**Background**

A group of toy museums wants a clockwork walking doll in the manner of a French child doll of the 1890s, with its own display stand. Staff wind it and lead it by the hand in front of visitors. The museum shops sell the same doll to adult collectors. The demonstration dolls get hard use: they are picked up in a hurry, set down askew and wound by many hands.

**Goals**

- Stand 17 inches (432 mm) tall, and carry 100 g of wig, clothes and shoes.
- Walk when led by one hand on a smooth floor or table: at least 60 steps and 1.5 m on one winding, at 1.5 to 3.5 steps a second throughout.
- Lift each foot at least 4 mm, so that visitors see it step.
- Stop by itself when lifted, and stay wound and still on display.
- Glance from side to side as it walks.
- Let head, arms and hands be turned all round, and keep the pose given.

**Constraints**

- 1,500 a year.
- Doll and stand together no more than 1.25 kg.
- The winding must bear 1 N m from a hand. A lost key must be replaceable from a clock supplier.
- No lasting bend from 10 N sideways on a foot. Staff will pick the dressed doll up by its head or an arm.
- Ten walks a day, 300 days a year, for two years, in heated rooms.
- Fingers and clothing lint kept away from the wheels.
- The stand's base must fit a 130 mm circle, and must not tip on a shelf that slopes 5 degrees. The doll must come out of it without tools.
- The workshop should be able to oil the clockwork without harming the doll's finish.

The maker is a toy and clockwork firm with metal, wood, plastics, sewing and paint shops. Foundries, platers, spring makers, glassworks and trade suppliers serve it.

---

**What one step costs**

I allow 10 N for the dressed doll. At each change of feet the spring has to lift that weight, so the legs and the motor must be settled together.

Legs on fixed hip pivots, with rollers in the soles, would glide, and the feet would never rise by the 4 mm asked. I make each leg a rigid lever instead. It hangs on a crank pin, and a slot in its upper end slides on a fixed stud 25 mm above the crankshaft. The two cranks are opposed with a throw of 2.5 mm, so the raised foot stands 5 mm above the other. The leg swings atan(2.5/25) = 5.7 degrees each way. With the sole 221 mm below the pin, that moves the foot 24.5 mm each way, or 49 mm a step before slip.

A stud 50 mm up would give 27 mm a step, and 72 steps would cover 1.9 m with no slip at all; losing a quarter of that misses the target. Doubling the throw as well would restore the stride, but lifting would then take 10 N x 5 mm = 0.050 N m. With 2.5 mm it takes 0.025, and I add an estimated 0.010 for friction.

The mainspring is a bought clock spring, 18 x 0.38 x 2,400 mm, which gives about 0.044 N m a turn. I use six turns, from 0.62 down to 0.35 N m. A 72-tooth great wheel drives a 12-leaf pinion on the crankshaft, so six turns give 36 crank turns and 72 steps. At an efficiency of 0.8 the cranks get 0.083 N m wound and 0.047 at the end, against the 0.035 needed. A ratio of 8 to 1 would give 96 steps but only 0.035 N m at the end, with nothing in hand.

The surplus has to go somewhere, or the doll would start at a run. Two more pairs, 48 to 8 and 40 to 8, turn a governor 30 times as fast as the cranks. Its two steel weights swing out on a bronze leaf and rub in a brass drum. They should touch at about 1,650 rpm and hold the full spring at 2,700, which is 1.8 to 3 steps a second. The pace is set by bending the leaf's arms.

**The key beside the arm**

A key in the back would need bevel gears and would meet the stand. With the winding arbor parallel to the crankshaft, spur gears do everything, and the key comes out at the doll's left side through a window in the leg bar. The price is that it stands in the left arm's way, so it pulls off. Its square is 3 mm, a number 3 clock key. At 1 N m the arbor's 2.95 mm square sees 1,000/(0.208 x 2.95³) = 187 MPa, so the arbor is toughened 42CrMo4. The key is a lost-wax casting of the same steel, nickelled.

Two 1.2 mm brass plates, 30 mm apart on five steel pillars, carry the train. Two years' duty is 6,000 windings, 216,000 crank turns and 6.5 million governor turns. I therefore run steel pivots in reamed, oiled brass, and brass wheels on steel pinions hobbed from their arbors. At this volume the plates and wheel blanks are laser-cut. The round holes in the plates are drilled in one jig, because the gear centres depend on them.

The leg bars are cut from 3 mm steel and are 8 mm wide where they enter the leg. A 10 N push sideways on the foot bends a bar at its eye, where 11 mm of width less a 4 mm hole remains: 10 x 221/(7 x 3²/6) = 210 MPa. Toughened 42CrMo4 springs back from that. Slots in the torso's floor back the bars against harder knocks.

**Keeping a wound doll still**

A brake on the crankshaft would have to hold 0.083 N m. At the governor, 83/30 = 2.8 N mm is enough. The motor hangs in the torso on two cross pins in slots. When the doll is lifted, motor and legs drop 1.5 mm, and a collar on the governor arbor lands on a rubber-sleeved wire. About 5 N on a 5 mm radius, at a friction of 0.5, gives 12.5 N mm. Set down, the torso sinks and frees the train.

On the stand the feet still carry weight, so this alone won't do. The wire therefore sits 1.25 mm off centre in a brass knob on the back. With the knob's lever up, the wire is pressed on the collar by about 7 N in any attitude.

**A body pressed in halves**

Porcelain would look right, but it could break at the first fall. The head is pressed hot in melamine, and the torso, arms, legs and hands in bakelite, then tumbled and painted. Each hollow shell is a front and a back, parted along its widest line so that both halves leave their moulds. That asks for about 1 degree of draft, and for pegs with 0.5 mm of play to take up moulding error before gluing. A floor in the torso and gathered cotton at the hips close off the clockwork. Beech plugs, pinned to the leg bars, join steel to shell.

One elastic loop at 26 N pulls both arms against the shoulders. Friction there is about 26 x 0.3 x 7 = 55 N mm, against some 20 from an arm's weight. The neck is a ball in a cup, held by a spring at 14 N. That is more than the 8.5 N that hangs from it when the doll is lifted by its head. The hands turn against felt washers.

A rod from the legs could move the eyes, but it would have to cross a neck that turns all round. A 14 g pendulum inside the head shifts a link that turns both eyes 20 degrees each way, and the head stays self-contained.

**Standing on a shelf**

A saddle would have only 10 mm between the thighs and would sit under the clothes. I grip the chest with a sprung wire clip on a folded steel post, and the doll is drawn out forwards. The base is 114 mm across. Its rear edge lies 35 mm behind the doll's middle, and I put the common centre of mass about 200 mm up, so it tips at atan(35/200) = 10 degrees.

**Closing it up**

The motor is built and its pace set on the bench, then screwed into the torso's back by its two beech blocks. The stop knob, neck hook and crossbar follow, and the front is glued on. The arms are strung through the closed chest. The hip cloth goes on, the plugs are pinned to the bars in the open, and the legs are glued over them. Corks close the oil holes in the back. The head goes on over the neck hook. Its button, spring and nut, and then the eyes, are set through the crown, which a spruce pate closes. There are no cables.

I want no visible hatch, yet without an opening each oiling would mean parting the glued seam and repainting it. The torso's back therefore has three 5 mm square holes under the clothes, for a long 0.8 mm needle. They narrow inward, so that their corks can't be pushed through. Two of them, 19 mm to each side, lead outside the plates to the pivots of the crankshaft, third arbor and governor, and to the crank pins and guide studs. The tightest way is to the governor's pivots, behind the guide studs. It climbs 19 mm in 33 and passes 4.3 mm from a stud's middle; the stud takes 3.5 mm of that and half the needle 0.4, which leaves 0.4. The third hole lies lower and leads between the plates to the winding arbor's right pivot, the great wheel and the click. The arbor's left pivot is oiled through the key's window. The governor's drum and the stop's collar get no oil, because they need their friction.

**Against the brief**

- Height: met, 432 mm, or 435 on the stand.
- Steps: 72 by the gearing, to be tested with the real friction. Distance is to be tested: 3.5 m without slip, and I expect well under that.
- Pace: 1.8 to 3 steps a second by calculation, to be tested.
- Foot lift: 5 mm against 4 with the doll held upright, but not shown in the walk. A lean of 4 degrees toward the raised foot, about what the glance needs, takes 52 x sin 4° = 3.6 mm of it. The lean has to be measured on a led doll, and the throw or the pendulum changed if less than 4 mm is left.
- Stopping when lifted and staying still on display: ample on paper, to be tested with worn rubber.
- Glancing: to be tested. The pendulum needs a lean of about 4 degrees.
- Posing: head, arms and hands turn all round, the left arm only with the key off. The shoulders hold by calculation; neck and wrists are to be tested.
- Mass: I budget 990 g with the stand, and the pieces may add up to 1.1 kg. Met either way against 1.25 kg, to be weighed. Without its 190 g stand but with 100 g of wig, clothes and shoes, the heavier doll is 1.01 kg, or 9.9 N of the 10 N I allow; its walk so dressed is to be tested.
- Volume: 1,500 a year isn't shown; press and bench hours for each doll have to be worked out.
- Winding: the arbor's square bears 1 N m, at 187 MPa against a shear yield of about 400; the spring's eye and its hook are to be tested. The key is a stock size: met.
- Knocks and lifting: the bar is sound at 10 N, since 210 MPa, even doubled at the edge of its hole, stays under a yield of about 700; the whole leg, and lifting by the head or an arm, are to be tested.
- Two years' duty: to be tested.
- Fingers: met; the floor's slots are 6 mm wide and lie behind the hip cloth, and the key's window leaves less than 3 mm beside the arbor. Lint: to be tested.
- Stand: met on size (114 mm in a 130 mm circle), slope (it tips at 10 degrees, against 5) and release (the doll is drawn out by hand).
- Oiling without harm to the finish: to be tested. On paper the needle reaches every bearing through the corked holes and the key's window. But the workshop can't see its tip, and its way past the cranks and guide studs is still to be tried on a closed doll. For a repair, the glued torso seam still has to be parted and repainted.

One weakness lies outside the list: on bare feet the doll neither stands nor keeps its balance alone. It needs the leading hand or the stand.

design.py (build123d, millimetres) builds the pieces and their assembly, and ends with product, the parts list, where each made piece names the folder of its shop programs. Its other words: bodies: what moves as one, the first standing still; joins: how the copies of a body hold; joints: a tree, each at 0 in the pose drawn; holds_by: the pair that keeps a setting, or hand, or load; loose: taken away before the rest moves; flexible: thin and springy; stops: copies that meet at the end of a range; loops: pins that close a linkage; couples: gears, screws, belts and cables; followers: pushed along until they touch; springs: their two ends; order: each copy with the way it comes from, and how far; show: about six seconds of the product at work; along: threaded on before the wire is fixed; slings: cloth or cord fast to two bodies; bends: pressed aside as the other moves; carries: the load of its use; yearly: how many are made in a year; spec: the ratings, loads, sizes and flows of such a product; turn: leaves its place by turning; drives: what moves each axis; tools: tool points with their payload; balances: it walks, flies, swims or balances. Part 1 of 3:

FILE: design.py
import functools
import math
from bisect import bisect
from itertools import accumulate

from build123d import *
from build123d.topology import SkipClean


UP = (Align.CENTER, Align.CENTER, Align.MIN)
DOWN = (Align.CENTER, Align.CENTER, Align.MAX)
CUT = Mode.SUBTRACT
LEAD_IN, PLAY, GLUE, DRIVEN = 0.6, 0.3, 0.1, 0.1  # the play of moulded and cut fits and of a glued pin, and how tight a pin is driven into wood


def polar(radius, degrees, centre=(0, 0)):
    return (centre[0] + radius * math.cos(math.radians(degrees)), centre[1] + radius * math.sin(math.radians(degrees)))


def eased(t):
    t = min(max(t, 0), 1)
    return t * t * (3 - 2 * t)


def faired(rows, step, more=0):
    """Rows (z, x0, x1, y0, y1, n) on fair curves through the given ones; step may be a function of z."""
    gaps = [math.hypot(b[0] - a[0], max(abs(v - u) for u, v in zip(a[1:5], b[1:5]))) for a, b in zip(rows, rows[1:])]
    rates = [[(v - u) / h for u, v in zip(a, b)] for a, b, h in zip(rows, rows[1:], gaps)]
    slopes = [rates[0], *([(p * k + q * h) / (h + k) for p, q in zip(a, b)] for a, b, h, k in zip(rates, rates[1:], gaps, gaps[1:])), rates[-1]]
    run = [0, *accumulate(h / (step((a[0] + b[0]) / 2) if callable(step) else step) for a, b, h in zip(rows, rows[1:], gaps))]
    count, out = round(run[-1]) + more, []
    for i in range(count + 1):
        k = min(bisect(run, run[-1] * i / count) - 1, len(gaps) - 1)
        h, t = gaps[k], (run[-1] * i / count - run[k]) / (run[k + 1] - run[k])
        out.append([(1 + 2 * t) * (1 - t) ** 2 * a + t * (1 - t) ** 2 * h * p + t * t * (3 - 2 * t) * b + t * t * (t - 1) * h * q
                    for a, b, p, q in zip(rows[k], rows[k + 1], slopes[k], slopes[k + 1])])
    return out


def oval(row, angle):
    """The point of a section at an angle from its front. n: 2 an ellipse, 3 full; a seventh number is the y at which it is widest."""
    z, x0, x1, y0, y1, n, *seam = row
    s, c, middle = math.sin(angle), math.cos(angle), (y0 + y1) / 2
    r = (abs(s) ** n + abs(c) ** n) ** (-1 / n)
    return ((x0 + x1) / 2 + (x1 - x0) / 2 * r * s, middle - (y1 - y0) / 2 * r * c + (seam[0] - middle if seam else 0) * (1 - (r * c) ** 2), z)


def swell(marks, x, z):
    """Height of the modelling at x, z. A mark is (x, z, half width, half height, rise, bow): a soft mound, or a hollow if its rise is negative."""
    total = 0
    for mx, mz, wide, high, rise, bow in marks:
        u = (x - mx) / wide
        total += rise * math.exp(-u * u - ((z - mz - bow * min(u * u, 4)) / high) ** 2)
    return total


def paired(marks):
    return marks + [(-m[0], *m[1:]) for m in marks if m[0]]


def skin(rows, step, count=20, front=(), back=(), crowd=0.0, shape=None, proud=0.0):
    """A smooth solid along z through rows, with its front and back modelled by marks; crowd draws the section's points to the front, and proud offsets its surface."""
    turns = [2 * math.pi * k / count - math.pi for k in range(count)]

    def point(row, turn):
        angle = turn - crowd * math.sin(turn)
        x, y, z = oval(row, angle)
        facing = math.tanh(3 * math.cos(angle))
        y -= swell(front if facing > 0 else back, x, z) * facing * abs(facing)
        return Vector(shape(x, y, z, angle) if shape else (x, y, z))

    for way, more in ((way, more) for way in (1, -1) for more in range(12)):  # a fair surface is cubic, and closes on itself
        rings = [[point(row, turn) for turn in turns] for row in faired(rows, step, more)]
        if proud:
            rings = [[p + (ring[(k + 1) % count] - ring[k - 1]).cross(above[k] - below[k]).normalized() * proud for k, p in enumerate(ring)]
                     for below, ring, above in zip(rings[:1] + rings, rings, rings[1:] + rings[-1:])]
        solid = Solid.make_loft([Wire([Edge.make_spline(ring, periodic=True, parameters=list(range(count + 1)))]) for ring in rings[::way]])
        surface = solid.faces().filter_by(GeomType.BSPLINE)[0].geom_adaptor()
        if surface.VDegree() <= 3 and surface.IsUClosed():
            break
    return solid


def inset(rows, wall):
    """The rows of the room inside a wall."""
    out = []
    for k, r in enumerate(rows):
        a, b = rows[max(k - 1, 0)], rows[min(k + 1, len(rows) - 1)]
        out.append((r[0], *(r[i] + wall * math.hypot(1, (b[i] - a[i]) / (b[0] - a[0])) * (1 if i % 2 else -1) for i in range(1, 5)), *r[5:]))
    return out


def centred(rows):
    """Full rows from (z, half width, y0, y1, n), widest on the seam: y = 0, or a sixth number."""
    return [(z, -half, half, y0, y1, n, *(seam or [0])) for z, half, y0, y1, n, *seam in rows]


def digit(joints, flat=1.0, shape=None):
    """A finger or toe along z through joints (z, x, y, radius), from its round tip to its root."""
    (z, x, y, r), (z1, x1, y1, _) = joints[:2]
    tip = [(z + (d := r * (1 - math.cos(a))), x + (x1 - x) * d / (z1 - z), y + (y1 - y) * d / (z1 - z), r * math.sin(a)) for a in (0.12, 0.55, 1.05, 1.5)]
    return skin([(z, x - r, x + r, y - r * flat, y + r * flat, 2) for z, x, y, r in tip + joints[1:]], 1.2, 10, shape=shape)


def turned(profile):
    """Inside a BuildPart: revolves a profile of (radius, z) about z. A third number is the radius of an arc that ends at that point."""
    with BuildSketch(Plane.XZ, mode=Mode.PRIVATE) as section:
        with BuildLine():
            for a, b in zip(profile, profile[1:] + profile[:1]):
                RadiusArc(a[:2], b[:2], -b[2]) if len(b) > 2 else Line(a[:2], b[:2])
        make_face()
    revolve(section.sketch, Axis.Z)


def stepped(start, steps, edge=0.2, bore=0.0):
    """The profile of a turned piece from z = start through steps of (diameter, z of its end), with chamfered ends. Slight steps are lead-in cones."""
    profile, z = [(bore / 2, start)], start
    for k, (d, end) in enumerate(steps):
        before, after = (LEAD_IN * (0 < other - d < 0.55) for other in (steps[max(k - 1, 0)][0], steps[min(k + 1, len(steps) - 1)][0]))
        profile += [(d / 2, z + before), (d / 2, end - after)]
        z = end
    (r0, z0), (r1, z1) = profile[1], profile[-1]
    return [profile[0], (r0 - edge, z0), (r0, z0 + edge), *profile[2:-1], (r1, z1 - edge), (r1 - edge, z1), (bore / 2, z1)]


def bore(start, direction, diameter, depth):
    """Inside a BuildPart: a hole from a point along a direction."""
    with Locations(Plane(start, z_dir=direction)):
        Cylinder(diameter / 2, depth, align=UP, mode=CUT)


def mouth(start, direction, diameter, size):
    """Inside a BuildPart: the lead-in of a hole that begins at a point."""
    with Locations(Plane(start, z_dir=direction)):
        Cone(diameter / 2 + size, diameter / 2 - size, 2 * size, align=UP, mode=CUT)


def bent(wire, wide=None):
    """A wire (diameter, start, heading, toward, moves), or a tape of that thickness if it is wide. Its moves are ("FEED", length), ("BEND", degrees, radius) and ("TURN", degrees)."""
    d, (point, heading, toward), edges = wire[0], map(Vector, wire[1:4]), []
    for move, size, *radius in wire[4]:
        if move == "FEED":
            edges.append(Edge.make_line(point, point + heading * size))
        elif move == "BEND":
            arc = lambda a: point + heading * radius[0] * math.sin(math.radians(a)) + toward * radius[0] * (1 - math.cos(math.radians(a)))
            edges.append(Edge.make_three_point_arc(point, arc(size / 2), arc(size)))
            normal = Axis((0, 0, 0), heading.cross(toward))
            heading, toward = heading.rotate(normal, size), toward.rotate(normal, size)
        else:
            toward = toward.rotate(Axis((0, 0, 0), heading), size)
            continue
        point = edges[-1] @ 1
    with BuildPart(mode=Mode.PRIVATE) as rod:
        with BuildSketch(Plane(wire[1], x_dir=wire[3] if wide else None, z_dir=wire[2])):
            Rectangle(d, wide) if wide else Circle(d / 2)
        sweep(path=Wire(edges))
    return rod.part


def through(d, corners):
    """The wire of diameter d through corners (x, y, z, bend radius)."""
    points = [Vector(c[:3]) for c in corners]
    ways = [(b - a).normalized() for a, b in zip(points, points[1:])]
    moves, used, first, normal = [], 0, None, None
    for k, (a, b) in enumerate(zip(ways, ways[1:])):
        angle, radius, new = a.get_angle(b), corners[k + 1][3], a.cross(b).normalized()
        back = radius * math.tan(math.radians(angle / 2))
        if (feed := (points[k + 1] - points[k]).length - used - back) > 1e-4:
            moves.append(("FEED", feed))
        if normal is not None and abs(turn := math.degrees(math.atan2(normal.cross(new).dot(a), normal.dot(new)))) > 1e-4:
            moves.append(("TURN", turn))
        moves.append(("BEND", angle, radius))
        first, normal, used = new.cross(a) if first is None else first, new, back
    return (d, tuple(points[0]), tuple(ways[0]), tuple(first), moves + [("FEED", (points[-1] - points[-2]).length - used)])


def plate_of(outline, thickness):
    with BuildPart(mode=Mode.PRIVATE) as flat:
        extrude(outline, thickness, dir=(0, 0, 1))
    return flat.part


def ring_outline(outside, inside):
    with BuildSketch(mode=Mode.PRIVATE) as ring:
        Circle(outside / 2)
        Circle(inside / 2, mode=CUT)
    return ring.sketch


def oval_link(d, straight, radius):
    """A closed wire of two straights and two half circles."""
    return (d, (-straight / 2, -radius, 0), (1, 0, 0), (0, 1, 0), [("FEED", straight), ("BEND", 180, radius)] * 2)


def oblong(wide, high, corner=0.5):
    with BuildSketch(mode=Mode.PRIVATE) as pad:
        RectangleRounded(wide, high, corner)
    return pad.sketch


# ---- Pressed shells. Each has a front and a back half, which leave their moulds along y and are pegged and glued
DRAFT, FACE_CONE, WALL = 1, 3, 2  # a face that turns on another is a shallow cone, for its draft
PEG_D, PEG_L, PEG_PLAY, LUG_R = 2.5, 4, 0.5, 3
FRONT, BACK = -1, 1


def rise(run, degrees):
    return run * math.tan(math.radians(degrees))


def seam_of(rows, shape=lambda x, y, z, angle: (x, y, z)):
    """The (y, z) at which rows are widest."""
    return [shape(*oval(row, math.pi / 2), math.pi / 2)[1:] for row in rows]


def side_of(seam, way, reach=120):
    """All that lies in front of a seam, or behind it."""
    (y0, z0), (y1, z1) = seam[0], seam[-1]
    with BuildPart(mode=Mode.PRIVATE) as side:
        with BuildSketch(Plane.YZ):
            Polygon((y0, z0 - reach), *seam, (y1, z1 + reach), (way * reach, z1 + reach), (way * reach, z0 - reach), align=None)
        extrude(amount=reach, both=True)
    return side.part


def slab(low, high, draft=DRAFT, y=0.0, reach=70):
    """All between two heights on a seam at y. Away from the seam it thins by the draft; a rib, whose draft is negative, thickens."""
    lean = rise(reach, draft)
    with BuildPart(mode=Mode.PRIVATE) as layer:
        with BuildSketch(Plane.YZ):
            Polygon((y, low), (y + reach, low + lean), (y + reach, high - lean), (y, high), (y - reach, high - lean), (y - reach, low + lean), align=None)
        extrude(amount=reach, both=True)
    return layer.part


def pad(at, way, wide, high, length, draft=DRAFT):
    """A block along y from a face of wide x high, which grows by its draft toward the front or the back."""
    with BuildPart(mode=Mode.PRIVATE) as block:
        for run in (0, length):
            with BuildSketch(Plane(at, x_dir=(1, 0, 0), z_dir=(0, way, 0)).offset(run)):
                Rectangle(wide + 2 * rise(run, draft), high + 2 * rise(run, draft))
        loft()
    return block.part


def beyond_face(at, way, land, reach=25):
    """All that lies beyond a bearing face, which is flat out to the radius land."""
    with BuildPart(mode=Mode.PRIVATE) as beyond:
        turned([(0, 0), (land, 0), (reach, -rise(reach - land, FACE_CONE)), (reach, 20), (0, 20)])
    return Plane(at, x_dir=(0, 1, 0), z_dir=way).location * beyond.part


def posts(at, radius, gap=0.0, length=30):
    """Inside the BuildPart of a room: leaves a drafted post in each half, which ends gap short of the seam."""
    for way in (FRONT, BACK):
        with Locations(Plane(Vector(at) + Vector(0, way * gap, 0), x_dir=(math.copysign(1, Vector(at).X), 0, 0), z_dir=(0, way, 0))):
            Cone(radius, radius + rise(length, DRAFT), length, align=UP, mode=CUT)


def passage(start, direction, diameter, length):
    """Inside the BuildPart of a room: a round opening on the seam."""
    with Locations(Plane(start, x_dir=(0, 1, 0), z_dir=direction)):
        Cylinder(diameter / 2, length, align=UP)


def pin_bed(at, diameter, length):
    """Inside the BuildPart of a room: drafted holes for a pin that lies across the seam."""
    for way in (FRONT, BACK):
        with Locations(Plane(at, x_dir=(1, 0, 0), z_dir=(0, way, 0))):
            Cone(diameter / 2 + GLUE + rise(length / 2, DRAFT), diameter / 2 + GLUE, length / 2 + PLAY, align=UP)


def pins(pegs, way):
    """The front half's pegs, or the holes for them in the back."""
    d, length = (PEG_D, PEG_L) if way == FRONT else (PEG_D + PEG_PLAY, PEG_L + PEG_PLAY)
    with BuildPart(mode=Mode.PRIVATE) as pin:
        tip = d / 2 - rise(length + PEG_D, DRAFT)
        turned([(0, -PEG_D), (d / 2, -PEG_D), (tip, length - 0.4), (tip - 0.4, length), (0, length)])
    return [Pos(peg) * Rot(-90, 0, 0) * pin.part for peg in pegs]


def half_of(shell, way):
    """A shell is its outer form, the room inside it, its seam and the places of its pegs."""
    form, room, seam, pegs = shell
    with SkipClean(), BuildPart() as half:
        add(form, clean=False)
        add(side_of(seam, way), clean=False, mode=Mode.INTERSECT)
        add(room, clean=False, mode=CUT)
        add(pins(pegs, way), clean=False, mode=Mode.ADD if way == FRONT else CUT)
    return half.part


# ---- Standard parts
def make_dowel(d, length):
    with BuildPart() as pin:
        turned(stepped(0, [(d, length)], d / 10))
    return pin.part


def make_washer(inside, outside, thickness):
    return plate_of(ring_outline(outside, inside), thickness)


def make_lock_nut(d, flats, hexagon, high):
    with BuildPart() as nut:
        turned(stepped(0, [(flats * 1.16, hexagon)], flats * 0.08, d))
        with BuildSketch():
            RegularPolygon(flats / 2, 6, major_radius=False)
        extrude(amount=hexagon, mode=Mode.INTERSECT)
        turned([(d / 2, hexagon), (flats * 0.475, hexagon), (flats * 0.4, high), (d / 2, high)])
    return nut.part


CLIP_GROOVE, CLIP_D, CLIP_T = 3.2, 7, 0.6  # DIN 6799


def make_e_clip(groove=CLIP_GROOVE, d=CLIP_D, thickness=CLIP_T):
    with BuildPart() as clip:
        with BuildSketch():
            add(ring_outline(d, groove))
            with Locations((d / 2, 0)):
                Rectangle(d, 0.85 * groove, mode=CUT)
        extrude(amount=thickness)
    return clip.part


def make_wood_screw(d, length):
    with BuildPart() as screw:
        turned([(0, -length), (0.1, -length), (d / 2, 1.2 * d - length), (d / 2, -d / 2), (d, 0), (0, 0)])
        Box(2 * d, d / 5, d / 4, align=DOWN, mode=CUT)
    return screw.part


def make_spring_pin(d, length):
    with BuildPart() as pin:
        turned(stepped(-length / 2, [(d, length / 2)], d / 10, 0.6 * d))
        with Locations((0, -d / 2, 0)):
            Box(0.12 * d, d, length, mode=CUT)
    return pin.part


# ---- Head. Heights are above the floor
NECK_Z, NECK_R = 334, 19.3  # the neck's ball
NECK_END, JAW_RISE = 316, 10
HEAD = centred([(z, r, -r, r, 2) for z in (NECK_END, 318, 321, 324, 327, 330) for r in [math.sqrt(NECK_R ** 2 - (NECK_Z - z) ** 2)]] + [
    (333, 19.5, -19.4, 19.3, 2), (335, 21, -20, 19.6, 2), (336.5, 22.3, -21.8, 19.9, 2, -1), (337.6, 23.3, -26, 20.1, 2.05, -2.5), (339.3, 24.8, -31.4, 20.4, 2.1, -5),
    (342.5, 26.8, -36.2, 21, 2.15, -8), (347.5, 29, -39.3, 22.2, 2.25, -9), (354, 31, -41, 24.4, 2.4, -6.5), (361, 32.6, -41.6, 27.7, 2.5, -1.5), (368, 33.8, -41.6, 31.5, 2.55),
    (376, 35.1, -41.2, 35.5, 2.55), (384, 36.4, -41.2, 38.5, 2.5), (394, 38, -42.2, 40.5, 2.35), (403, 38.7, -42, 40.5, 2.2, -3), (411.5, 37.2, -39.6, 37.8, 2.05, -5),
    (418.5, 33.4, -35.6, 33.5, 2, -6), (424.5, 28, -30, 27.8, 2, -5), (429, 21.6, -24, 20.8, 2, -3), (432, 14.6, -17.2, 13, 2, -3), (433.6, 8, -10, 5.5, 2, -3)])
CHEEKS = paired([(20, 363, 11, 12.5, 3.8, 0)])
FACE = CHEEKS + paired([
    (0, 382, 5.5, 8, 1.2, 0), (0, 375, 4.8, 4.2, 2.4, 0), (0, 371.2, 4.4, 3.3, 4.4, 0),  # nose: bridge, ridge, tip
    (5.1, 369.4, 2.3, 2.6, 2.5, 0), (3.1, 368, 1.3, 0.9, -1.6, 0), (8.6, 369.5, 2, 3.5, -0.5, 0),  # wings, nostrils, the crease beside them
    (0, 362, 8, 4.5, 1.8, 0), (0, 364.8, 1.2, 1.7, -0.5, 0),  # upper jaw, philtrum
    (2.1, 362.3, 2.8, 1.4, 1.8, -0.7), (0, 357, 4.4, 1.8, 3, 0.8), (8, 359.5, 2.2, 2.6, -1, 0),  # lips, corners of the mouth
    (0, 353.4, 6, 1.9, -0.3, -0.5), (0, 348.6, 6.6, 4.2, 3.4, 0), (0, 347.8, 1.4, 1.4, -0.5, 0), (0, 343.8, 8, 1.4, -0.4, 1.8),  # chin, dimple, double chin
    (12, 385, 8, 6.5, -1.4, 0), (25.5, 381, 5, 9, 1.3, 0), (14.5, 393.4, 8, 2.2, 0.4, -1.8), (13, 406, 14, 10, 0.6, 0)])  # eye hollows, temples, brows, forehead
HEAD_ROOM = centred([(331, 13, -13, 13, 2), (335, 17.2, -16.4, 16.4, 2), (337.6, 20.2, -18.5, 17.3, 2, -2.5), (339.3, 21.9, -22, 17.8, 2.05, -5), (342.5, 23.9, -31.5, 18.4, 2.15, -8),
                     (347.5, 26.3, -36.4, 19.7, 2.25, -9), (354, 28.4, -38.3, 21.8, 2.4, -6.5), (361, 30.1, -38.8, 25, 2.5, -1.5), (368, 31.4, -38.4, 28.8, 2.55), (376, 32.7, -36.8, 33, 2.55),
                     (384, 34, -36.4, 36, 2.5), (394, 35.6, -39, 38.1, 2.35), (403, 36.3, -39.5, 38.1, 2.2, -3), (411.5, 34.7, -36.8, 35.2, 2.05, -5), (418.5, 30.5, -32.3, 30.6, 2, -6),
                     (424.5, 24.2, -25.8, 23.6, 2, -5), (429, 16, -18.4, 14.4, 2, -3), (431.2, 8, -10.5, 5.5, 2, -3)])
HEAD_PEGS = [(side * x, y, z) for x, y, z in ((24.8, -8.9, 354), (33.2, 0, 390)) for side in (1, -1)]
EYE_X, EYE_Y, EYE_Z, EYE_R = 14.3, -29.5, 381.5, 10
EYE_PLAY, LID = 0.5, 1.3
EYE_OPEN, EYE_ABOVE, EYE_BELOW = 15.6, 4.4, 4.1
LIDS = paired([(EYE_X, EYE_Z + 5.6, 6.5, 1.3, 0.8, -3), (EYE_X, EYE_Z + 7.6, 7, 1, -0.7, -3.2), (EYE_X, EYE_Z - 5.4, 6.5, 1.5, 0.5, 2.4)])  # upper lid, its crease, lower lid
MOUTH_Z, MOUTH_W, MOUTH_H = 359.8, 12, 2.6
TEETH_Y, TEETH_Z, TOOTH_W, TEETH_H, TEETH_T = -41.4, 359.5, 2, 3.8, 1.5
MOUTH_POCKET = (9, 6.6)
POCKET_Z = TEETH_Z + TEETH_H + 0.2 - MOUTH_POCKET[1] / 2
FELT_T = 1
CROWN_SLOPE = 32
CROWN = Plane((0, 15, 417.2), x_dir=(1, 0, 0), z_dir=(0, *polar(1, 90 - CROWN_SLOPE)))  # the cut that the pate closes
PATE_PLUG_R, PATE_D, PATE_H, PATE_PLUG = 24, 58, 12.5, 3
EAR = [(z, x0, x1, y0, y1, n, 0) for z, x0, x1, y0, y1, n in (
    (366.6, 33.6, 35.6, -0.7, 0.6, 2), (367.1, 31.5, 37.2, -1.6, 1.2, 2.1), (368.4, 30, 38.9, -2.1, 1.5, 2.2), (370.6, 30.5, 40.4, -2.1, 1.5, 2.3), (373, 31, 41.5, -2.2, 1.8, 2.5),
    (376, 31.5, 42.5, -2.6, 2.4, 2.7), (380, 32, 43.4, -2.8, 2.7, 2.8), (383.5, 33, 43.5, -2.8, 2.7, 2.8), (386.4, 34, 42.7, -2.4, 2.3, 2.6), (388, 35.5, 41.2, -1.5, 1.5, 2.2),
    (388.6, 37.6, 39.6, -0.6, 0.6, 2))]
EAR_FOLDS = [(37.4, 377.5, 1.9, 3, -2.4, 0), (39, 384.6, 2.4, 1.2, -1.1, -1.2), (40.7, 380.5, 1, 3.4, -1.1, 0), (35.6, 369.4, 2, 2, 0.6, 0)]  # bowl, rim, lobe
EAR_SWEEP = 0.9
LOBE, LOBE_D, EARRING_TURN = (38, 0, 371), 1.3, 14
SEAT_R, NECK_HOLE, NECK_TILT = 16.2, 10, 8  # the seat is a ball about the neck's centre

# ---- Flirting eyes
SHELF_Z, SHELF_T, SHELF_HALF, SHELF_FRONT, SHELF_BACK = 371, 1, 18, -32.5, -9.5
SHELF_TOP = SHELF_Z + SHELF_T
EYE_PIN, EYE_PIN_L, TAIL, GLANCE = 2, 10, 12, 20
# Each eye pin's head keeps it square under the frame, and ends the frame's way in at a seat on the socket's own axis: seat, bore and moulding take 0.3 of the eye's 0.5 of play
PIN_HEAD_D, PIN_HEAD_H, PIN_SEAT_PLAY, EYE_BORE_PLAY, BED_L = 5, 1.5, 0.15, 0.2, 10
EYE_STUD = stepped(-PIN_HEAD_H, [(PIN_HEAD_D, 0), (EYE_PIN, EYE_PIN_L)])
IRIS_D, IRIS_SEAT, PUPIL_D, PUPIL_SEAT = 10, 7.4, 4.2, 8.4
EYE_FOOT, EYE_BORE, IRIS_BED = SHELF_TOP + 0.05 - EYE_Z, EYE_PIN + EYE_BORE_PLAY, IRIS_D + GLUE
IRIS_RIM, PUPIL_RIM = (math.sqrt(EYE_R ** 2 - (d / 2) ** 2) for d in (IRIS_D, PUPIL_D))
LINK_T, LINK_FRONT, LINK_BACK = 1.2, -21, -9.5  # the eyes' pegs stand deeper in the link than the eyes can lift in their sockets
LINK_PINS, LINK_PIN_L = [(side * 9.5, -12.5) for side in (1, -1)], 4
LINK_TRAVEL = TAIL * math.sin(math.radians(GLANCE))
UPRIGHT_Y, UPRIGHT_W, UPRIGHT_TOP, UPRIGHT_BEND, NOTCH_W = -23, 6, 392, 1, 13  # its rear face
PENDULUM_Z, PENDULUM_D, PENDULUM_L, HUB_D, HUB_L, HUB_BORE, HUB_SOCKET = 388.5, 1.5, 35, 8.5, 7, 2.5, 1.7
PENDULUM_Y = UPRIGHT_Y + 0.1 + HUB_L / 2
LINK_DROP = PENDULUM_Z - SHELF_TOP - LINK_T / 2
PENDULUM_SWING = math.degrees(math.atan(LINK_TRAVEL / LINK_DROP))
BOB_D, BOB_H = 14, 11  # 14 g: it moves the eyes from a lean of 4 degrees
STOP_W, STOP_L, STOP_T = 4, 7, 3
STOP_X = (PENDULUM_Z - SHELF_Z + STOP_T) * math.tan(math.radians(PENDULUM_SWING)) + PENDULUM_D / 2 / math.cos(math.radians(PENDULUM_SWING))
STUD_HOLE = 2
PENDULUM_STUD = stepped(-SHELF_T, [(STUD_HOLE - 0.05, 0), (HUB_BORE - 0.05, HUB_L + 0.2), (4, HUB_L + 1.2)], 0.15)
HUB = stepped(-HUB_L / 2, [(HUB_D, HUB_L / 2)], 0.3, HUB_BORE)
ROD_L = PENDULUM_L - HUB_D / 2 + HUB_SOCKET - 0.1
BOB = stepped(0, [(BOB_D, BOB_H)], 1, PENDULUM_D + 0.1)
PATE = [(0, -PATE_PLUG), (PATE_PLUG_R - 0.5, -PATE_PLUG), (PATE_PLUG_R, 0.5 - PATE_PLUG), (PATE_PLUG_R, 0), (PATE_D / 2, 0), (PATE_D / 2, 1), (4, PATE_H, 40), (0, PATE_H)]


def eye_wire(d, radius, length):
    """A wire that comes down z from a height of length and ends in a centred eye round the origin."""
    return (d, (0, 0, length), (0, 0, -1), (1, 0, 0), [("FEED", length - 2 * radius * math.sin(math.radians(60))), ("BEND", 60, radius), ("TURN", 180), ("BEND", 280, radius)])


def jaw(x, y, z, angle):
    """The jaw rises toward the ears."""
    return (x, y, z + JAW_RISE * abs(math.sin(angle)) ** 3 * eased((z - 331.5) / 9) * eased((376 - z) / 42))


def lids_and_jaw(x, y, z, angle):
    """The lids lie on the eyeballs and run out into the face."""
    if math.cos(angle) > 0:
        off = math.hypot(abs(x) - EYE_X, z - EYE_Z)
        lid = EYE_Y - EYE_R - EYE_PLAY - LID + off ** 2 / 22 + (off / 10.5) ** 6
        y = min(y, lid) - max(1.6 - abs(y - lid), 0) ** 2 / 6.4 - swell(LIDS, x, z) * eased(3 * math.cos(angle))
    return jaw(x, y, z, angle)


def ear_sweep(x, y, z, angle):
    """From its rim, the ear runs forward into the cheek."""
    rim = 43.6 - ((z - 383) / 6.8) ** 2
    return (x, y - EAR_SWEEP * max(rim - x, 0) * eased(1.5 * math.cos(angle)) * eased((z - 370) / 8) * eased((389 - z) / 5), z)


def eye_opening(less=0.0):
    with BuildSketch(mode=Mode.PRIVATE) as almond:
        with BuildLine():
            for high in (EYE_ABOVE, -EYE_BELOW):
                rise = math.copysign(1, high)
                Spline((-EYE_OPEN / 2, -less), (0, high - less), (EYE_OPEN / 2, -less), tangents=((0.5, rise), (0.5, -rise)))
        make_face()
    return almond.sketch


@functools.cache
def head_shell():
    socket = EYE_R + EYE_PLAY
    with BuildPart(mode=Mode.PRIVATE) as ear:
        add(skin(EAR, 0.8, 28, front=EAR_FOLDS, crowd=0.3, shape=ear_sweep))
        for way in (FRONT, BACK):
            with Locations(Plane(LOBE, z_dir=(0, way, 0))):
                Cone(LOBE_D / 2, LOBE_D / 2 + 0.6, 6, align=UP, mode=CUT)
    with BuildPart(mode=Mode.PRIVATE) as form:
        add(skin(HEAD, lambda z: min(0.75 + (max(abs(z - 372) - 18, 0) / 16) ** 2, 2.2), 96, front=FACE, crowd=0.68, shape=lids_and_jaw))
        add([ear.part, ear.part.mirror(Plane.YZ)])
        split(bisect_by=CROWN, keep=Keep.BOTTOM)
        with BuildSketch(Plane.XZ.offset(-EYE_Y)), Locations((EYE_X, EYE_Z), (-EYE_X, EYE_Z)):
            add(eye_opening())
        extrude(amount=20, mode=CUT)
        with BuildSketch(Plane.XZ.offset(-TEETH_Y - 1)):
            with BuildLine():
                Spline((-MOUTH_W / 2, MOUTH_Z), (-MOUTH_W / 4, MOUTH_Z + 0.9), (0, MOUTH_Z + MOUTH_H / 2), (MOUTH_W / 4, MOUTH_Z + 0.9), (MOUTH_W / 2, MOUTH_Z))
                ThreePointArc((-MOUTH_W / 2, MOUTH_Z), (0, MOUTH_Z - MOUTH_H / 2), (MOUTH_W / 2, MOUTH_Z))
            make_face()
        extrude(amount=12, mode=CUT)
    with BuildPart(mode=Mode.PRIVATE) as eye:
        turned([(0, -12), (socket + rise(12, DRAFT), -12), (socket, 0), (0, socket, socket)])
    with BuildPart(mode=Mode.PRIVATE) as bed:  # for the eye frame, with a seat for an eye pin's head
        add(pad((EYE_X + 0.7, SHELF_FRONT + BED_L, SHELF_Z - 2 - rise(BED_L, DRAFT)), FRONT, 9, 4, 2 * BED_L))
        add(pad((EYE_X, EYE_Y, SHELF_Z), BACK, PIN_HEAD_D + PIN_SEAT_PLAY, 2 * PIN_HEAD_H + 0.6, BED_L, 3), mode=CUT)
        bore((EYE_X, EYE_Y, SHELF_Z + 1), (0, 0, -1), PIN_HEAD_D + PIN_SEAT_PLAY, PIN_HEAD_H + 1.3)
    with BuildPart(mode=Mode.PRIVATE) as room:
        add(skin(HEAD_ROOM, 3, 32, front=CHEEKS, shape=jaw))
        add([bed.part, bed.part.mirror(Plane.YZ)], mode=CUT)
        add([Pos(side * EYE_X, EYE_Y, EYE_Z) * Rot(90, 0, 0) * eye.part for side in (1, -1)])
        add(pad((0, TEETH_Y, POCKET_Z), BACK, *MOUTH_POCKET, 10))
        for peg in HEAD_PEGS:
            posts(peg, LUG_R)
        with Locations((0, 0, NECK_Z)):
            Sphere(SEAT_R, rotation=(0, 0, 40))
        passage((0, 0, NECK_Z), (0, 0, -1), NECK_HOLE, 60)
        split(bisect_by=CROWN, keep=Keep.BOTTOM)
    over_crown = [polar(run, 180 - CROWN_SLOPE, tuple(CROWN.origin)[1:]) for run in (21, PATE_D)]
    return form.part, room.part, seam_of(HEAD[:-3], jaw) + over_crown, HEAD_PEGS


def make_head_front():
    return half_of(head_shell(), FRONT)


def make_head_back():
    return half_of(head_shell(), BACK)


def make_pate():
    with BuildPart() as pate:
        turned(PATE)
    return pate.part


def teeth_outline():
    with BuildSketch(mode=Mode.PRIVATE) as teeth:
        with Locations((0, TOOTH_W / 2)):
            Rectangle(4 * TOOTH_W, TEETH_H - TOOTH_W / 2, align=(Align.CENTER, Align.MIN))
        with Locations((0, TOOTH_W / 2 + 0.1)), GridLocations(TOOTH_W - 0.1, 1, 4, 1):
            Circle(TOOTH_W / 2 + 0.1)
    return teeth.sketch


def make_teeth():
    return plate_of(teeth_outline(), TEETH_T)


MOUTH_FELT = oblong(MOUTH_POCKET[0] - 0.2, MOUTH_POCKET[1] - 0.2)


def make_mouth_felt():
    return plate_of(MOUTH_FELT, FELT_T)


def make_eyeball():
    with BuildPart() as ball:
        Sphere(EYE_R, rotation=(0, 0, 90))
        split(bisect_by=Plane.XY.offset(EYE_FOOT))
        with BuildSketch(Plane.XY.offset(EYE_FOOT + LINK_T + PLAY)):
            SlotCenterPoint((0, TAIL / 2), (0, TAIL), 4)
        extrude(amount=2)
        with Locations((0, TAIL, EYE_FOOT + 0.1)):
            Cylinder(EYE_PIN / 2, 2, align=UP)
        bore((0, 0, EYE_FOOT), (0, 0, 1), EYE_BORE, EYE_PIN_L)
        bore((0, -IRIS_SEAT, 0), (0, -1, 0), IRIS_BED, EYE_R)
    return ball.part


def make_eye_pin():
    with BuildPart() as pin:
        turned(EYE_STUD)
    return pin.part


def make_iris():
    with BuildPart() as iris:
        turned([(0, IRIS_SEAT), (IRIS_D / 2, IRIS_SEAT), (IRIS_D / 2, IRIS_RIM), (PUPIL_D / 2, PUPIL_RIM, EYE_R), (PUPIL_D / 2, PUPIL_SEAT), (0, PUPIL_SEAT)])
    return iris.part


def make_pupil():
    with BuildPart() as pupil:
        turned([(0, PUPIL_SEAT), (PUPIL_D / 2, PUPIL_SEAT), (PUPIL_D / 2, PUPIL_RIM), (0, EYE_R, EYE_R)])
    return pupil.part


def make_lashes():
    with BuildPart() as lashes:
        with BuildSketch():
            add(eye_opening(0.02))
            add(eye_opening(0.7), mode=CUT)
            Rectangle(EYE_OPEN - 0.8, 2 * EYE_ABOVE, align=(Align.CENTER, Align.MIN), mode=Mode.INTERSECT)
        extrude(amount=20, dir=(0, 0, 1))
        Sphere(EYE_R + 2.6, rotation=(90, 0, 0), mode=Mode.INTERSECT)
        Sphere(EYE_R + EYE_PLAY, rotation=(90, 0, 0), mode=CUT)
    return lashes.part


UPRIGHT_ROOT = UPRIGHT_Y - SHELF_T - UPRIGHT_BEND
FRAME_HOLE = EYE_PIN + 0.05
FRAME_PINS = [(side * EYE_X, EYE_Y) for side in (1, -1)] + LINK_PINS


def shelf_outline():
    with BuildSketch(mode=Mode.PRIVATE) as shelf:
        with Locations((0, (SHELF_FRONT + SHELF_BACK) / 2)):
            RectangleRounded(2 * SHELF_HALF, SHELF_BACK - SHELF_FRONT, 2)
        with Locations((0, UPRIGHT_ROOT - 1)):
            Rectangle(NOTCH_W, 20, align=(Align.CENTER, Align.MIN), mode=CUT)
            Rectangle(UPRIGHT_W, 1, align=(Align.CENTER, Align.MIN))
    return shelf.sketch


def make_eye_frame():
    with BuildPart() as frame:
        extrude(shelf_outline(), SHELF_T, dir=(0, 0, 1))
        with BuildSketch(Plane.YZ):
            with Locations((UPRIGHT_ROOT, SHELF_T + UPRIGHT_BEND)):
                add(ring_outline(2 * (SHELF_T + UPRIGHT_BEND), 2 * UPRIGHT_BEND))
                Rectangle(5, 5, align=(Align.MIN, Align.MAX), mode=Mode.INTERSECT)
            with Locations((UPRIGHT_Y, SHELF_T + UPRIGHT_BEND)):
                Rectangle(SHELF_T, UPRIGHT_TOP - SHELF_TOP - UPRIGHT_BEND, align=(Align.MAX, Align.MIN))
        extrude(amount=UPRIGHT_W / 2, both=True)
        for place in FRAME_PINS:
            bore((*place, 0), (0, 0, 1), FRAME_HOLE, SHELF_T)
        bore((0, UPRIGHT_Y, PENDULUM_Z - SHELF_Z), (0, -1, 0), STUD_HOLE, SHELF_T)
    return frame.part


def link_outline():
    with BuildSketch(mode=Mode.PRIVATE) as link:
        with Locations((0, (LINK_FRONT + LINK_BACK) / 2)):
            RectangleRounded(2 * SHELF_HALF, LINK_BACK - LINK_FRONT, 1.5)
        with Locations((0, LINK_FRONT)):
            SlotCenterToCenter(2 * (PENDULUM_Y - LINK_FRONT) + 1, PENDULUM_D + 0.5, rotation=90, mode=CUT)
        with Locations(*[(side * EYE_X, EYE_Y + TAIL - 0.4) for side in (1, -1)]):
            SlotCenterToCenter(1, EYE_PIN + PLAY, rotation=90, mode=CUT)
        with Locations(*LINK_PINS):
            SlotCenterToCenter(2 * LINK_TRAVEL + 0.2, EYE_PIN + 0.2, mode=CUT)
    return link.sketch


def make_eye_link():
    return plate_of(link_outline(), LINK_T)


def make_pendulum_rod():
    with BuildPart() as rod:
        Cylinder(PENDULUM_D / 2, ROD_L, align=UP)
    return rod.part


def make_pendulum_hub():
    with BuildPart() as hub:
        turned(HUB)
        bore((0, HUB_D / 2, 0), (0, -1, 0), PENDULUM_D + 0.05, HUB_SOCKET)
    return hub.part


def make_pendulum_bob():
    with BuildPart() as bob:
        turned(BOB)
    return bob.part


def make_pendulum_stud():
    with BuildPart() as stud:
        turned(PENDULUM_STUD)
    return stud.part


def make_eye_stop():
    return plate_of(oblong(STOP_W, STOP_L), STOP_T)


EARRING_WIRE, HOOP_D, PEARL_D, PEARL_PEG, PEARL_DIP, CLAWS = 0.7, 7, 7.2, 3, 42, 6
PEARL_CUP = Pos(0, 0, -HOOP_D / 2) * Rot(PEARL_DIP - 90, 0, 0) * Pos(0, 0, -HOOP_D / 2 - 1)  # on the hoop's front


def make_earring_hoop():
    """It hangs from the origin, with a cup, claws and a peg for the pearl."""
    with BuildPart(mode=Mode.PRIVATE) as cup:
        turned([(0, -PEARL_PEG), (0.4, -PEARL_PEG), (0.4, 0), (2.2, -0.7), (2.2, -0.1), (0.6, 0.6), (0.6, 1.5), (0, 1.5)])
        x, z = polar(PEARL_D / 2 + 0.25, 66, (0, -PEARL_D / 2))
        with PolarLocations(0, CLAWS):
            add(bent((EARRING_WIRE - 0.1, (x, 0, z), Vector(z + PEARL_D / 2, 0, -x).normalized(), Vector(-x, 0, -z - PEARL_D / 2).normalized(), [("BEND", 64, PEARL_D / 2 + 0.25)])))
    with BuildPart() as hoop:
        with Locations((0, 0, -HOOP_D / 2)):
            Torus(HOOP_D / 2, EARRING_WIRE / 2, rotation=(0, 90, 0))
        add(PEARL_CUP * cup.part)
    return hoop.part


def make_pearl():
    with BuildPart() as pearl:
        Sphere(PEARL_D / 2 - 0.1)
        bore((0, 0, PEARL_D / 2), (0, 0, -1), 0.85, PEARL_PEG + 0.3)
    return pearl.part


# ---- The neck's stringing
CROSSBAR_Z, CROSSBAR_D, CROSSBAR_L = 307, 3, 20
NECK_WIRE, NECK_THREAD, NECK_HOOK_TOP = 2, 9, 345
NECK_HOOK = eye_wire(NECK_WIRE, (CROSSBAR_D + NECK_WIRE) / 2, NECK_HOOK_TOP - CROSSBAR_Z)
BUTTON_D, BUTTON_BORE, BUTTON_TOP, NECK_FELT_T, NECK_FELT_SQUEEZE = 20, 2.5, -7.5, 1.5, 0.25  # heights from the neck's centre
BUTTON_R = SEAT_R - NECK_FELT_T + NECK_FELT_SQUEEZE
BUTTON_FOOT, BUTTON_RIM = (-math.sqrt(BUTTON_R ** 2 - (d / 2) ** 2) for d in (6, BUTTON_D))
BUTTON = [(BUTTON_BORE / 2, BUTTON_FOOT), (3, BUTTON_FOOT), (BUTTON_D / 2, BUTTON_RIM, BUTTON_R), (BUTTON_D / 2, BUTTON_TOP - 0.8), (BUTTON_D / 2 - 0.8, BUTTON_TOP), (BUTTON_BORE / 2, BUTTON_TOP)]
NECK_SPRING = dict(wire=0.8, outer=5, active_coils=8, free_length=15.5, fitted_length=13.5)  # 14 N, set by its nut
SMALL_WASHER = (2.2, 5, 0.3)  # ISO 7089 M2
NECK_SPRING_Z = NECK_Z + BUTTON_TOP + SMALL_WASHER[2]
NECK_NUT_Z = NECK_SPRING_Z + NECK_SPRING["fitted_length"] + SMALL_WASHER[2]


def make_neck_hook():
    return bent(NECK_HOOK)


def make_neck_button():
    with BuildPart() as button:
        turned(BUTTON)
    return button.part


def make_neck_felt():
    with BuildPart() as felt:
        Sphere(BUTTON_R + NECK_FELT_T)
        Sphere(BUTTON_R, mode=CUT)
        with Locations((0, 0, BUTTON_FOOT)):
            Cylinder(BUTTON_D, BUTTON_RIM - BUTTON_FOOT, align=UP, mode=Mode.INTERSECT)
    return felt.part


def make_neck_spring():
    return make_washer(NECK_SPRING["outer"] - 2 * NECK_SPRING["wire"], NECK_SPRING["outer"], NECK_SPRING["fitted_length"])


# ---- The spring motor. Its pieces lie with their z across the doll (its x), and places are (y, z)
INSIDE, PLATE_T, SHAKE, PIVOT_PLAY, PRESS = 15, 1.2, 0.15, 0.05, 0.03
OUTSIDE, SHOULDER = INSIDE + PLATE_T, INSIDE - SHAKE
BACKLASH = 0.05
GREAT = dict(module=0.6, teeth=72, shift=-0.3, tip=44)
CRANK_PINION = dict(module=0.6, teeth=12, shift=0.3, tip=8.6)
SECOND = dict(module=0.5, teeth=48, shift=-0.5, tip=24.5)
THIRD = dict(module=0.5, teeth=40, shift=-0.5, tip=20.5)
SMALL_PINION = dict(module=0.5, teeth=8, shift=0.5, tip=5.2)


def apart(wheel, pinion):
    return wheel["module"] * (wheel["teeth"] + pinion["teeth"]) / 2


def meshing(wheel, pinion, line):
    """How far a pinion stands turned to mesh with an unturned wheel, whose centre it sees from the direction of line."""
    return line + 180 - (180 - wheel["teeth"] * line) / pinion["teeth"]


THIRD_LINE = 120
ARBOR_AT = (0, 201)
CRANK_AT = polar(apart(GREAT, CRANK_PINION), 90, ARBOR_AT)
THIRD_AT = polar(apart(SECOND, SMALL_PINION), THIRD_LINE, CRANK_AT)
GOVERNOR_AT = polar(apart(THIRD, SMALL_PINION), 90, THIRD_AT)
THROW, GUIDE_RISE, CRANK_POSE = 2.5, 25, 210
GUIDE_AT = polar(GUIDE_RISE, 90, CRANK_AT)
CRANKSHAFT_TURN = meshing(GREAT, CRANK_PINION, 90)
PILLAR_RING, PILLAR_D, PILLAR_END, ANCHOR = 25, 5, 3, 225
PILLARS = [polar(PILLAR_RING, a, ARBOR_AT) for a in (ANCHOR, 315, 45, 135)] + [(-12, 272)]  # four of them cage the mainspring as it runs down
PILLAR_WASHER = (3.2, 7, 0.5)  # ISO 7089 M3
HANGERS, HANGER_D, HANGER_L, HANGER_PLAY, DROP, OVERTRAVEL = [(18.5, 228), (18.5, 269.5)], 3, 40, 0.4, 1.5, 1.2
PLATE = [(-22.5, 178.5), (22.5, 178.5), (22.5, 278), (-17, 278), (-17, 234), (-22.5, 224)]
PLATE_WINDOWS = [(-12.5, 201, 9, 18), (12.5, 201, 9, 18), (0, 187, 16, 8), (3, 265, 15, 13), (14.5, 253, 8, 12)]  # y, z, wide, high
RIVET_HOLE, RIVET_HEAD = PILLAR_END + 0.1, (4.4, 0.6)
SMALL_PIVOT, CRANK_PIVOT, KEY_PIVOT, FAR_PIVOT, DRUM_SPIGOT, PLATE_LEAD = 2, 5, 5, 3, 5, 0.3
BAR_T, BAR_W, BAR_PLAY, LEG_X = 3, 8, 0.15, 26
BAR_IN = LEG_X - BAR_T / 2 - BAR_PLAY
BAR_WASHER = (4.3, 9, 0.8)  # ISO 7089 M4
PIN_D = 4
PIN_WASHER = LEG_X + BAR_T / 2 + BAR_PLAY
PIN_GROOVE = PIN_WASHER + BAR_WASHER[2]
GROOVE_W = CLIP_T + 0.05
PIN_STEPS = [(PIN_D - PIVOT_PLAY, PIN_GROOVE), (CLIP_GROOVE, PIN_GROOVE + GROOVE_W), (PIN_D - PIVOT_PLAY, PIN_GROOVE + 1.8)]


def plate_holes(left):
    """(place, diameter, reamed, lead-in) of each round hole in a plate. The left one goes on last, and has lead-ins on its inner face."""
    lead = PLATE_LEAD * left
    return [(ARBOR_AT, KEY_PIVOT if left else FAR_PIVOT, True, 0), (CRANK_AT, CRANK_PIVOT, True, lead), (THIRD_AT, SMALL_PIVOT, True, lead),
            (GOVERNOR_AT, DRUM_SPIGOT if left else SMALL_PIVOT, True, 0), *[(place, RIVET_HOLE, False, lead) for place in PILLARS], (GUIDE_AT, RIVET_HOLE, False, 0)]


def plate_outline():
    with BuildSketch(mode=Mode.PRIVATE) as plate:
        Polygon(*PLATE, align=None)
        fillet(plate.vertices(), 4)
        for y, z, wide, high in PLATE_WINDOWS:
            with Locations((y, z)):
                RectangleRounded(wide, high, 2.5, mode=CUT)
        with Locations(*[(y, z + (HANGER_PLAY + DROP + OVERTRAVEL) / 2) for y, z in HANGERS]):
            SlotCenterToCenter(DROP + OVERTRAVEL, HANGER_D + HANGER_PLAY, rotation=90, mode=CUT)
    return plate.sketch


def motor_plate(left):
    with BuildPart() as plate:
        extrude(plate_outline(), PLATE_T, dir=(0, 0, 1))
        for place, d, _, lead in plate_holes(left):
            bore((*place, 0), (0, 0, 1), d, PLATE_T)
            if lead:
                mouth((*place, 0), (0, 0, 1), d, lead)
    return plate.part


def make_left_plate():
    return motor_plate(True)


def make_right_plate():
    return motor_plate(False)


def riveted(seat, d, head, steps, as_set):
    """The profile of a stud whose stem of diameter d is riveted over below z = seat: as set, or its blank."""
    if as_set:
        return [(0, seat - head[1]), (head[0] / 2, seat - head[1]), (head[0] / 2, seat), (d / 2, seat), *stepped(seat - 1, steps)[3:]]
    return stepped(seat - head[1] * (head[0] / d) ** 2, steps)


def pillar_profile(as_set=True):
    return riveted(-OUTSIDE, PILLAR_END, RIVET_HEAD, [(PILLAR_END, -INSIDE), (PILLAR_D, INSIDE), (PILLAR_END, OUTSIDE + 5.5)], as_set)  # M3; its plain shank locates the left plate


def guide_stud_profile(as_set=True):
    return riveted(INSIDE, PILLAR_END, RIVET_HEAD, [(PILLAR_END, OUTSIDE), (7, BAR_IN), *PIN_STEPS], as_set)


def make_pillar(as_set=True):
    with BuildPart() as pillar:
        turned(pillar_profile(as_set))
    return pillar.part


def make_guide_stud(as_set=True):
    with BuildPart() as stud:
        turned(guide_stud_profile(as_set))
    return stud.part


def gear_outline(gear):
    """Involute teeth, 20 degrees, the first on +x."""
    m, z, shift = gear["module"], gear["teeth"], gear["shift"]
    base, root, tip = m * z / 2 * math.cos(math.radians(20)), m * (z / 2 - 1.25 + shift), gear["tip"] / 2
    involute = lambda r: math.tan(a := math.acos(min(base / r, 1))) - a
    half = lambda r: math.degrees((m * (math.pi / 2 + 2 * shift * math.tan(math.radians(20))) - BACKLASH) / (m * z) + involute(m * z / 2) - involute(r))
    low = max(base, root)
    edges = []
    for at in (360 * k / z for k in range(z)):
        arcs = [[polar(r, at + side * half(r)) for r in (low, (low + tip) / 2, tip)] for side in (-1, 1)]
        arcs += [[polar(tip, at + side * half(tip)) for side in (-1, 0, 1)], [polar(root, at + a) for a in (half(low), 180 / z, 360 / z - half(low))]]
        edges += [Edge.make_three_point_arc(*arc) for arc in arcs]
        edges += [Edge.make_line(polar(root, at + side * half(low)), polar(low, at + side * half(low))) for side in (-1, 1) if low > root]
    return Face(Wire(edges))


def crossings(hub, rim, count, spoke):
    with BuildSketch(mode=Mode.PRIVATE) as windows:
        add(ring_outline(rim, hub))
        with PolarLocations(rim / 4, count):
            Rectangle(rim / 2 + 1, spoke, mode=CUT)
        fillet(windows.vertices(), 0.6)
    return windows.sketch


GREAT_T, GREAT_BORE, WHEEL_T, SECOND_BORE, THIRD_BORE = 2, 5.5, 1.5, 6, 3
GREAT_X = -6  # its middle, from which the click's sizes count
SECOND_X, THIRD_X = -12.8, -10.7  # their right faces
CLICK_AT, CLICK_STEM, CLICK_PIN, CLICK_T, CLICK_LIFT = polar(13.4, -47), 2, 3, 1.5, 12
CLICK_X = -GREAT_T / 2 - 0.15 - CLICK_T
CLICK_WIRE, CLICK_ANCHOR, CLICK_TIP = 0.5, (2, 17), (11.26, -2.5)


def great_windows():
    with BuildSketch(mode=Mode.PRIVATE) as windows:
        with PolarLocations(13, 3, 130, 180):
            Circle(4.5)
        with Locations(polar(13, 10)):
            Circle(4.5)
    return windows.sketch


WHEELS = {"great": (GREAT, GREAT_T, GREAT_BORE, great_windows(), [(CLICK_AT, CLICK_STEM + 0.05), (CLICK_ANCHOR, CLICK_WIRE + 0.35)]),
          "second": (SECOND, WHEEL_T, SECOND_BORE, crossings(9.5, 18.5, 5, 1.8), []),
          "third": (THIRD, WHEEL_T, THIRD_BORE, crossings(7, 15, 4, 1.6), [])}


def clock_wheel(name):
    gear, thickness, centre, windows, holes = WHEELS[name]
    with BuildPart() as wheel:
        with BuildSketch():
            add(gear_outline(gear))
            add(windows, mode=CUT)
        extrude(amount=thickness, dir=(0, 0, 1))
        for place, d in [((0, 0), centre)] + holes:
            bore((*place, 0), (0, 0, 1), d, thickness)
    return wheel.part


def make_great_wheel():
    return clock_wheel("great")


def make_second_wheel():
    return clock_wheel("second")


def make_third_wheel():
    return clock_wheel("third")


CRANK_IN, CRANK_D, CRANK_BORE_DEPTH, CROSS_PIN, CROSS_PIN_L = OUTSIDE + SHAKE, 10, 5, 1.5, 8  # the cranks' hubs set the shaft's end shake
CROSS_PIN_X, CRANK_END = CRANK_IN + 2.3, CRANK_IN + CRANK_BORE_DEPTH - 0.3
# The crank's pinion ends flush with the great wheel, clear of the coil; its leaves run on, turned down, as the second wheel's shoulder
CRANK_LEAVES, THIRD_LEAVES, GOVERNOR_LEAVES = (SECOND_X + WHEEL_T, GREAT_X + GREAT_T / 2), (SECOND_X - 1, THIRD_X), (THIRD_X - 0.5, -7.5)

STUB_D, STUB_END = 6.7, GREAT_X - GREAT_T / 2 - 0.3
CRANK_WAIST = 4.5  # over the mainspring the shaft stays outside the pillars' cage, which the coil fills as it runs down
COLLAR_D, COLLAR_W, DRUM_BORE, DRUM_D, DRUM_MOUTH, DRUM_FLOOR = 10, 4, 18.4, 20, 5.5, 13
COLLAR_END = GOVERNOR_LEAVES[1] + COLLAR_W
PIVOT_END = OUTSIDE + 0.6
CRANKSHAFT = stepped(-CRANK_END, [(CRANK_PIVOT - PIVOT_PLAY, -SHOULDER), (SECOND_BORE - 0.1, SECOND_X - 1), (SECOND_BORE + PRESS, CRANK_LEAVES[0]), (STUB_D, STUB_END),
                                  (CRANK_PINION["tip"], CRANK_LEAVES[1]), (CRANK_WAIST, INSIDE), (CRANK_PIVOT - PIVOT_PLAY, CRANK_END)], 0.4)
THIRD_ARBOR = stepped(-PIVOT_END, [(SMALL_PIVOT - PIVOT_PLAY, -SHOULDER), (3, THIRD_LEAVES[0]), (SMALL_PINION["tip"], THIRD_LEAVES[1]), (THIRD_BORE + PRESS, THIRD_X + WHEEL_T + 1),
                                   (THIRD_BORE - 0.1, SHOULDER), (SMALL_PIVOT - PIVOT_PLAY, PIVOT_END)], 0.5)
GOVERNOR_ARBOR = stepped(-PIVOT_END, [(SMALL_PIVOT - PIVOT_PLAY, -SHOULDER), (3, GOVERNOR_LEAVES[0]), (SMALL_PINION["tip"], GOVERNOR_LEAVES[1]), (3 + PRESS, COLLAR_END),
                                      (2.9, DRUM_FLOOR - SHAKE), (SMALL_PIVOT - PIVOT_PLAY, PIVOT_END)], 0.5)


def pinion_arbor(profile, gear, leaves):
    with BuildPart(mode=Mode.PRIVATE) as gaps:
        with BuildSketch(Plane.XY.offset(leaves[0])):
            Circle(gear["tip"])
            add(gear_outline(dict(gear, tip=gear["tip"] + 0.02)), mode=CUT)
        extrude(amount=leaves[1] - leaves[0], dir=(0, 0, 1))
    with BuildPart(mode=Mode.PRIVATE) as arbor:
        turned(profile)
        add(gaps.part, mode=CUT)
    return arbor.part


CROSS_PIN_WAY = (*polar(1, CRANK_POSE + 90 - CRANKSHAFT_TURN), 0)


def make_crankshaft():
    with BuildPart() as shaft:
        add(pinion_arbor(CRANKSHAFT, CRANK_PINION, CRANK_LEAVES))
        for side in (1, -1):
            bore(Vector(0, 0, side * CROSS_PIN_X) - Vector(CROSS_PIN_WAY) * 3, CROSS_PIN_WAY, CROSS_PIN, 6)
    return shaft.part


def make_third_arbor():
    return pinion_arbor(THIRD_ARBOR, SMALL_PINION, THIRD_LEAVES)


def make_governor_arbor():
    return pinion_arbor(GOVERNOR_ARBOR, SMALL_PINION, GOVERNOR_LEAVES)


def make_crank():
    with BuildPart() as crank:
        turned(stepped(CRANK_IN, [(CRANK_D, BAR_IN)])[:3] + [(CRANK_D / 2, BAR_IN), (0, BAR_IN)])
        with BuildPart(mode=Mode.PRIVATE) as pin:
            turned(stepped(BAR_IN - 1, PIN_STEPS))
        add(Pos(THROW, 0, 0) * pin.part)
        bore((0, 0, CRANK_IN), (0, 0, 1), CRANK_PIVOT, CRANK_BORE_DEPTH)
        bore((0, -CRANK_D, CROSS_PIN_X), (0, 1, 0), CROSS_PIN, 2 * CRANK_D)
    return crank.part


# Governor: the weights meet the drum at 1,650 rpm and take the full spring's surplus, 2 N mm, at 2,700, which is three steps a second; the pace is set by bending their arms
COLLAR = stepped(GOVERNOR_LEAVES[1], [(COLLAR_D, COLLAR_END)], 0.3, 3)
DRUM_LEAD = 0.4
DRUM_OUTSIDE = [(DRUM_D / 2, INSIDE - 1), (3.5, INSIDE - 1), (3.5, INSIDE), ((DRUM_SPIGOT - PIVOT_PLAY) / 2, INSIDE), ((DRUM_SPIGOT - PIVOT_PLAY) / 2, OUTSIDE), (DRUM_SPIGOT / 2 - 0.3, OUTSIDE + 0.3)]
DRUM_INSIDE = [(DRUM_BORE / 2 + DRUM_LEAD, DRUM_MOUTH), (DRUM_BORE / 2, DRUM_MOUTH + DRUM_LEAD), (DRUM_BORE / 2, DRUM_FLOOR)]
DRUM = [(SMALL_PIVOT / 2, DRUM_FLOOR + PLATE_LEAD), (SMALL_PIVOT / 2 + PLATE_LEAD, DRUM_FLOOR), *DRUM_INSIDE[::-1], (DRUM_D / 2, DRUM_MOUTH), *DRUM_OUTSIDE, (SMALL_PIVOT / 2, OUTSIDE + 0.3)]
LEAF_T, LEAF_W, LEAF_BEND, LEAF_SPAN, LEAF_HUB, LEAF_PAD, LEAF_HOLE = 0.3, 2, 0.6, 7.8, 5.6, 4, 3.1
WEIGHT_RISE, WEIGHT_D, WEIGHT_H, WEIGHT_STEM = 12.6, 7, 5, 1.5
WEIGHT = [(0, -0.8), (WEIGHT_STEM / 2, -0.8), (WEIGHT_STEM / 2, 0), (WEIGHT_D / 2, 0), (WEIGHT_D / 2, WEIGHT_H - 1), (0.6, WEIGHT_H, 6.5), (0, WEIGHT_H)]


def make_governor_collar():
    with BuildPart() as collar:
        turned(COLLAR)
    return collar.part


def make_governor_drum():
    with BuildPart() as drum:
        turned(DRUM)
    return drum.part


def make_governor_weight():
    with BuildPart() as weight:
        turned(WEIGHT)
    return weight.part


def make_governor_spring():
    with BuildPart() as spring:
        with BuildSketch(Plane.XZ):
            RectangleRounded(LEAF_SPAN, 3 * WEIGHT_RISE, LEAF_BEND + LEAF_T, align=(Align.CENTER, Align.MIN))
            with Locations((0, LEAF_T)):
                RectangleRounded(LEAF_SPAN - 2 * LEAF_T, 3 * WEIGHT_RISE, LEAF_BEND, align=(Align.CENTER, Align.MIN), mode=CUT)
            Rectangle(2 * LEAF_SPAN, 2 * WEIGHT_RISE, mode=Mode.INTERSECT)
        extrude(amount=LEAF_W / 2, both=True)
        Cylinder(LEAF_HUB / 2, LEAF_T, align=UP)
        for side in (1, -1):
            with Locations(Plane((side * LEAF_SPAN / 2, 0, WEIGHT_RISE), z_dir=(side, 0, 0))):
                Cylinder(LEAF_PAD / 2, LEAF_T, align=DOWN)
        bore((0, 0, 0), (0, 0, 1), LEAF_HOLE, LEAF_T)
        bore((-LEAF_SPAN, 0, WEIGHT_RISE), (1, 0, 0), WEIGHT_STEM + 0.1, 2 * LEAF_SPAN)
    return spring.part


# Mainspring 18 x 0.38 x 2400, 0.044 N m a turn: 0.62 N m wound tight at 35 coils, and 0.35 as it lies, six turns or 72 steps later
SPRING_W, SPRING_T, SPRING_L, SPRING_COILS, COIL_R, CORE_D, TURNS = 18, 0.38, 2400, 29, 21.2, 6, 6
SPRING_X = INSIDE - 0.4 - SPRING_W
# The hook is a headed stud, pressed in up to its shoulder in a waist of the core. Its head stands 0.7 over the narrow end of the spring's keyhole eye
HOOK_D, HOOK_PRESS, HOOK_NECK, HOOK_HEAD, HOOK_HEAD_H, CORE_WAIST, CORE_WAIST_W, EYE_TURN = 2, 0.02, 2.6, 4, 0.6, 5.2, 3, 50
HOOK_X, HOOK_UNDER, EYE_SLOT = SPRING_X + SPRING_W / 2, CORE_D / 2 + SPRING_T + 0.1, HOOK_NECK + 0.1
HOOK_WAY = (*polar(1, ANCHOR + 90), 0)
SPRING_HOOK = stepped(0.4 - CORE_WAIST / 2, [(HOOK_D + HOOK_PRESS, CORE_WAIST / 2), (HOOK_NECK, HOOK_UNDER), (HOOK_HEAD, HOOK_UNDER + HOOK_HEAD_H)])
RATCHET_TEETH, RATCHET_D, RATCHET_ROOT, RATCHET_SQUARE = 16, 18, 15, 4.2
KEY_SQUARE, KEY_X, KEY_SOCKET, ARBOR_NOSE = 3, 47.5, 8.5, 4  # No. 3 clock key
SQUARE_X, ARBOR_END = KEY_X - 2.5, KEY_X + KEY_SOCKET - 0.3
RATCHET_X = GREAT_X + CLICK_X
RATCHET_CLIP_X = RATCHET_X - 0.05 - CLIP_T
WHEEL_SEAT = GREAT_T / 2 + 0.1
WINDING_ARBOR = stepped(-PIVOT_END, [(FAR_PIVOT - PIVOT_PLAY, -SHOULDER), (4, RATCHET_CLIP_X - 0.05), (CLIP_GROOVE, RATCHET_X - 0.05), (GREAT_BORE - PIVOT_PLAY, GREAT_X + WHEEL_SEAT), (9, SPRING_X - 0.3),
                                     (CORE_D, HOOK_X - CORE_WAIST_W / 2), (CORE_WAIST, HOOK_X + CORE_WAIST_W / 2), (CORE_D, SHOULDER), (KEY_PIVOT - PIVOT_PLAY, OUTSIDE + 2),
                                     (ARBOR_NOSE + 0.5, SQUARE_X - 2), (ARBOR_NOSE, ARBOR_END)], 0.3)
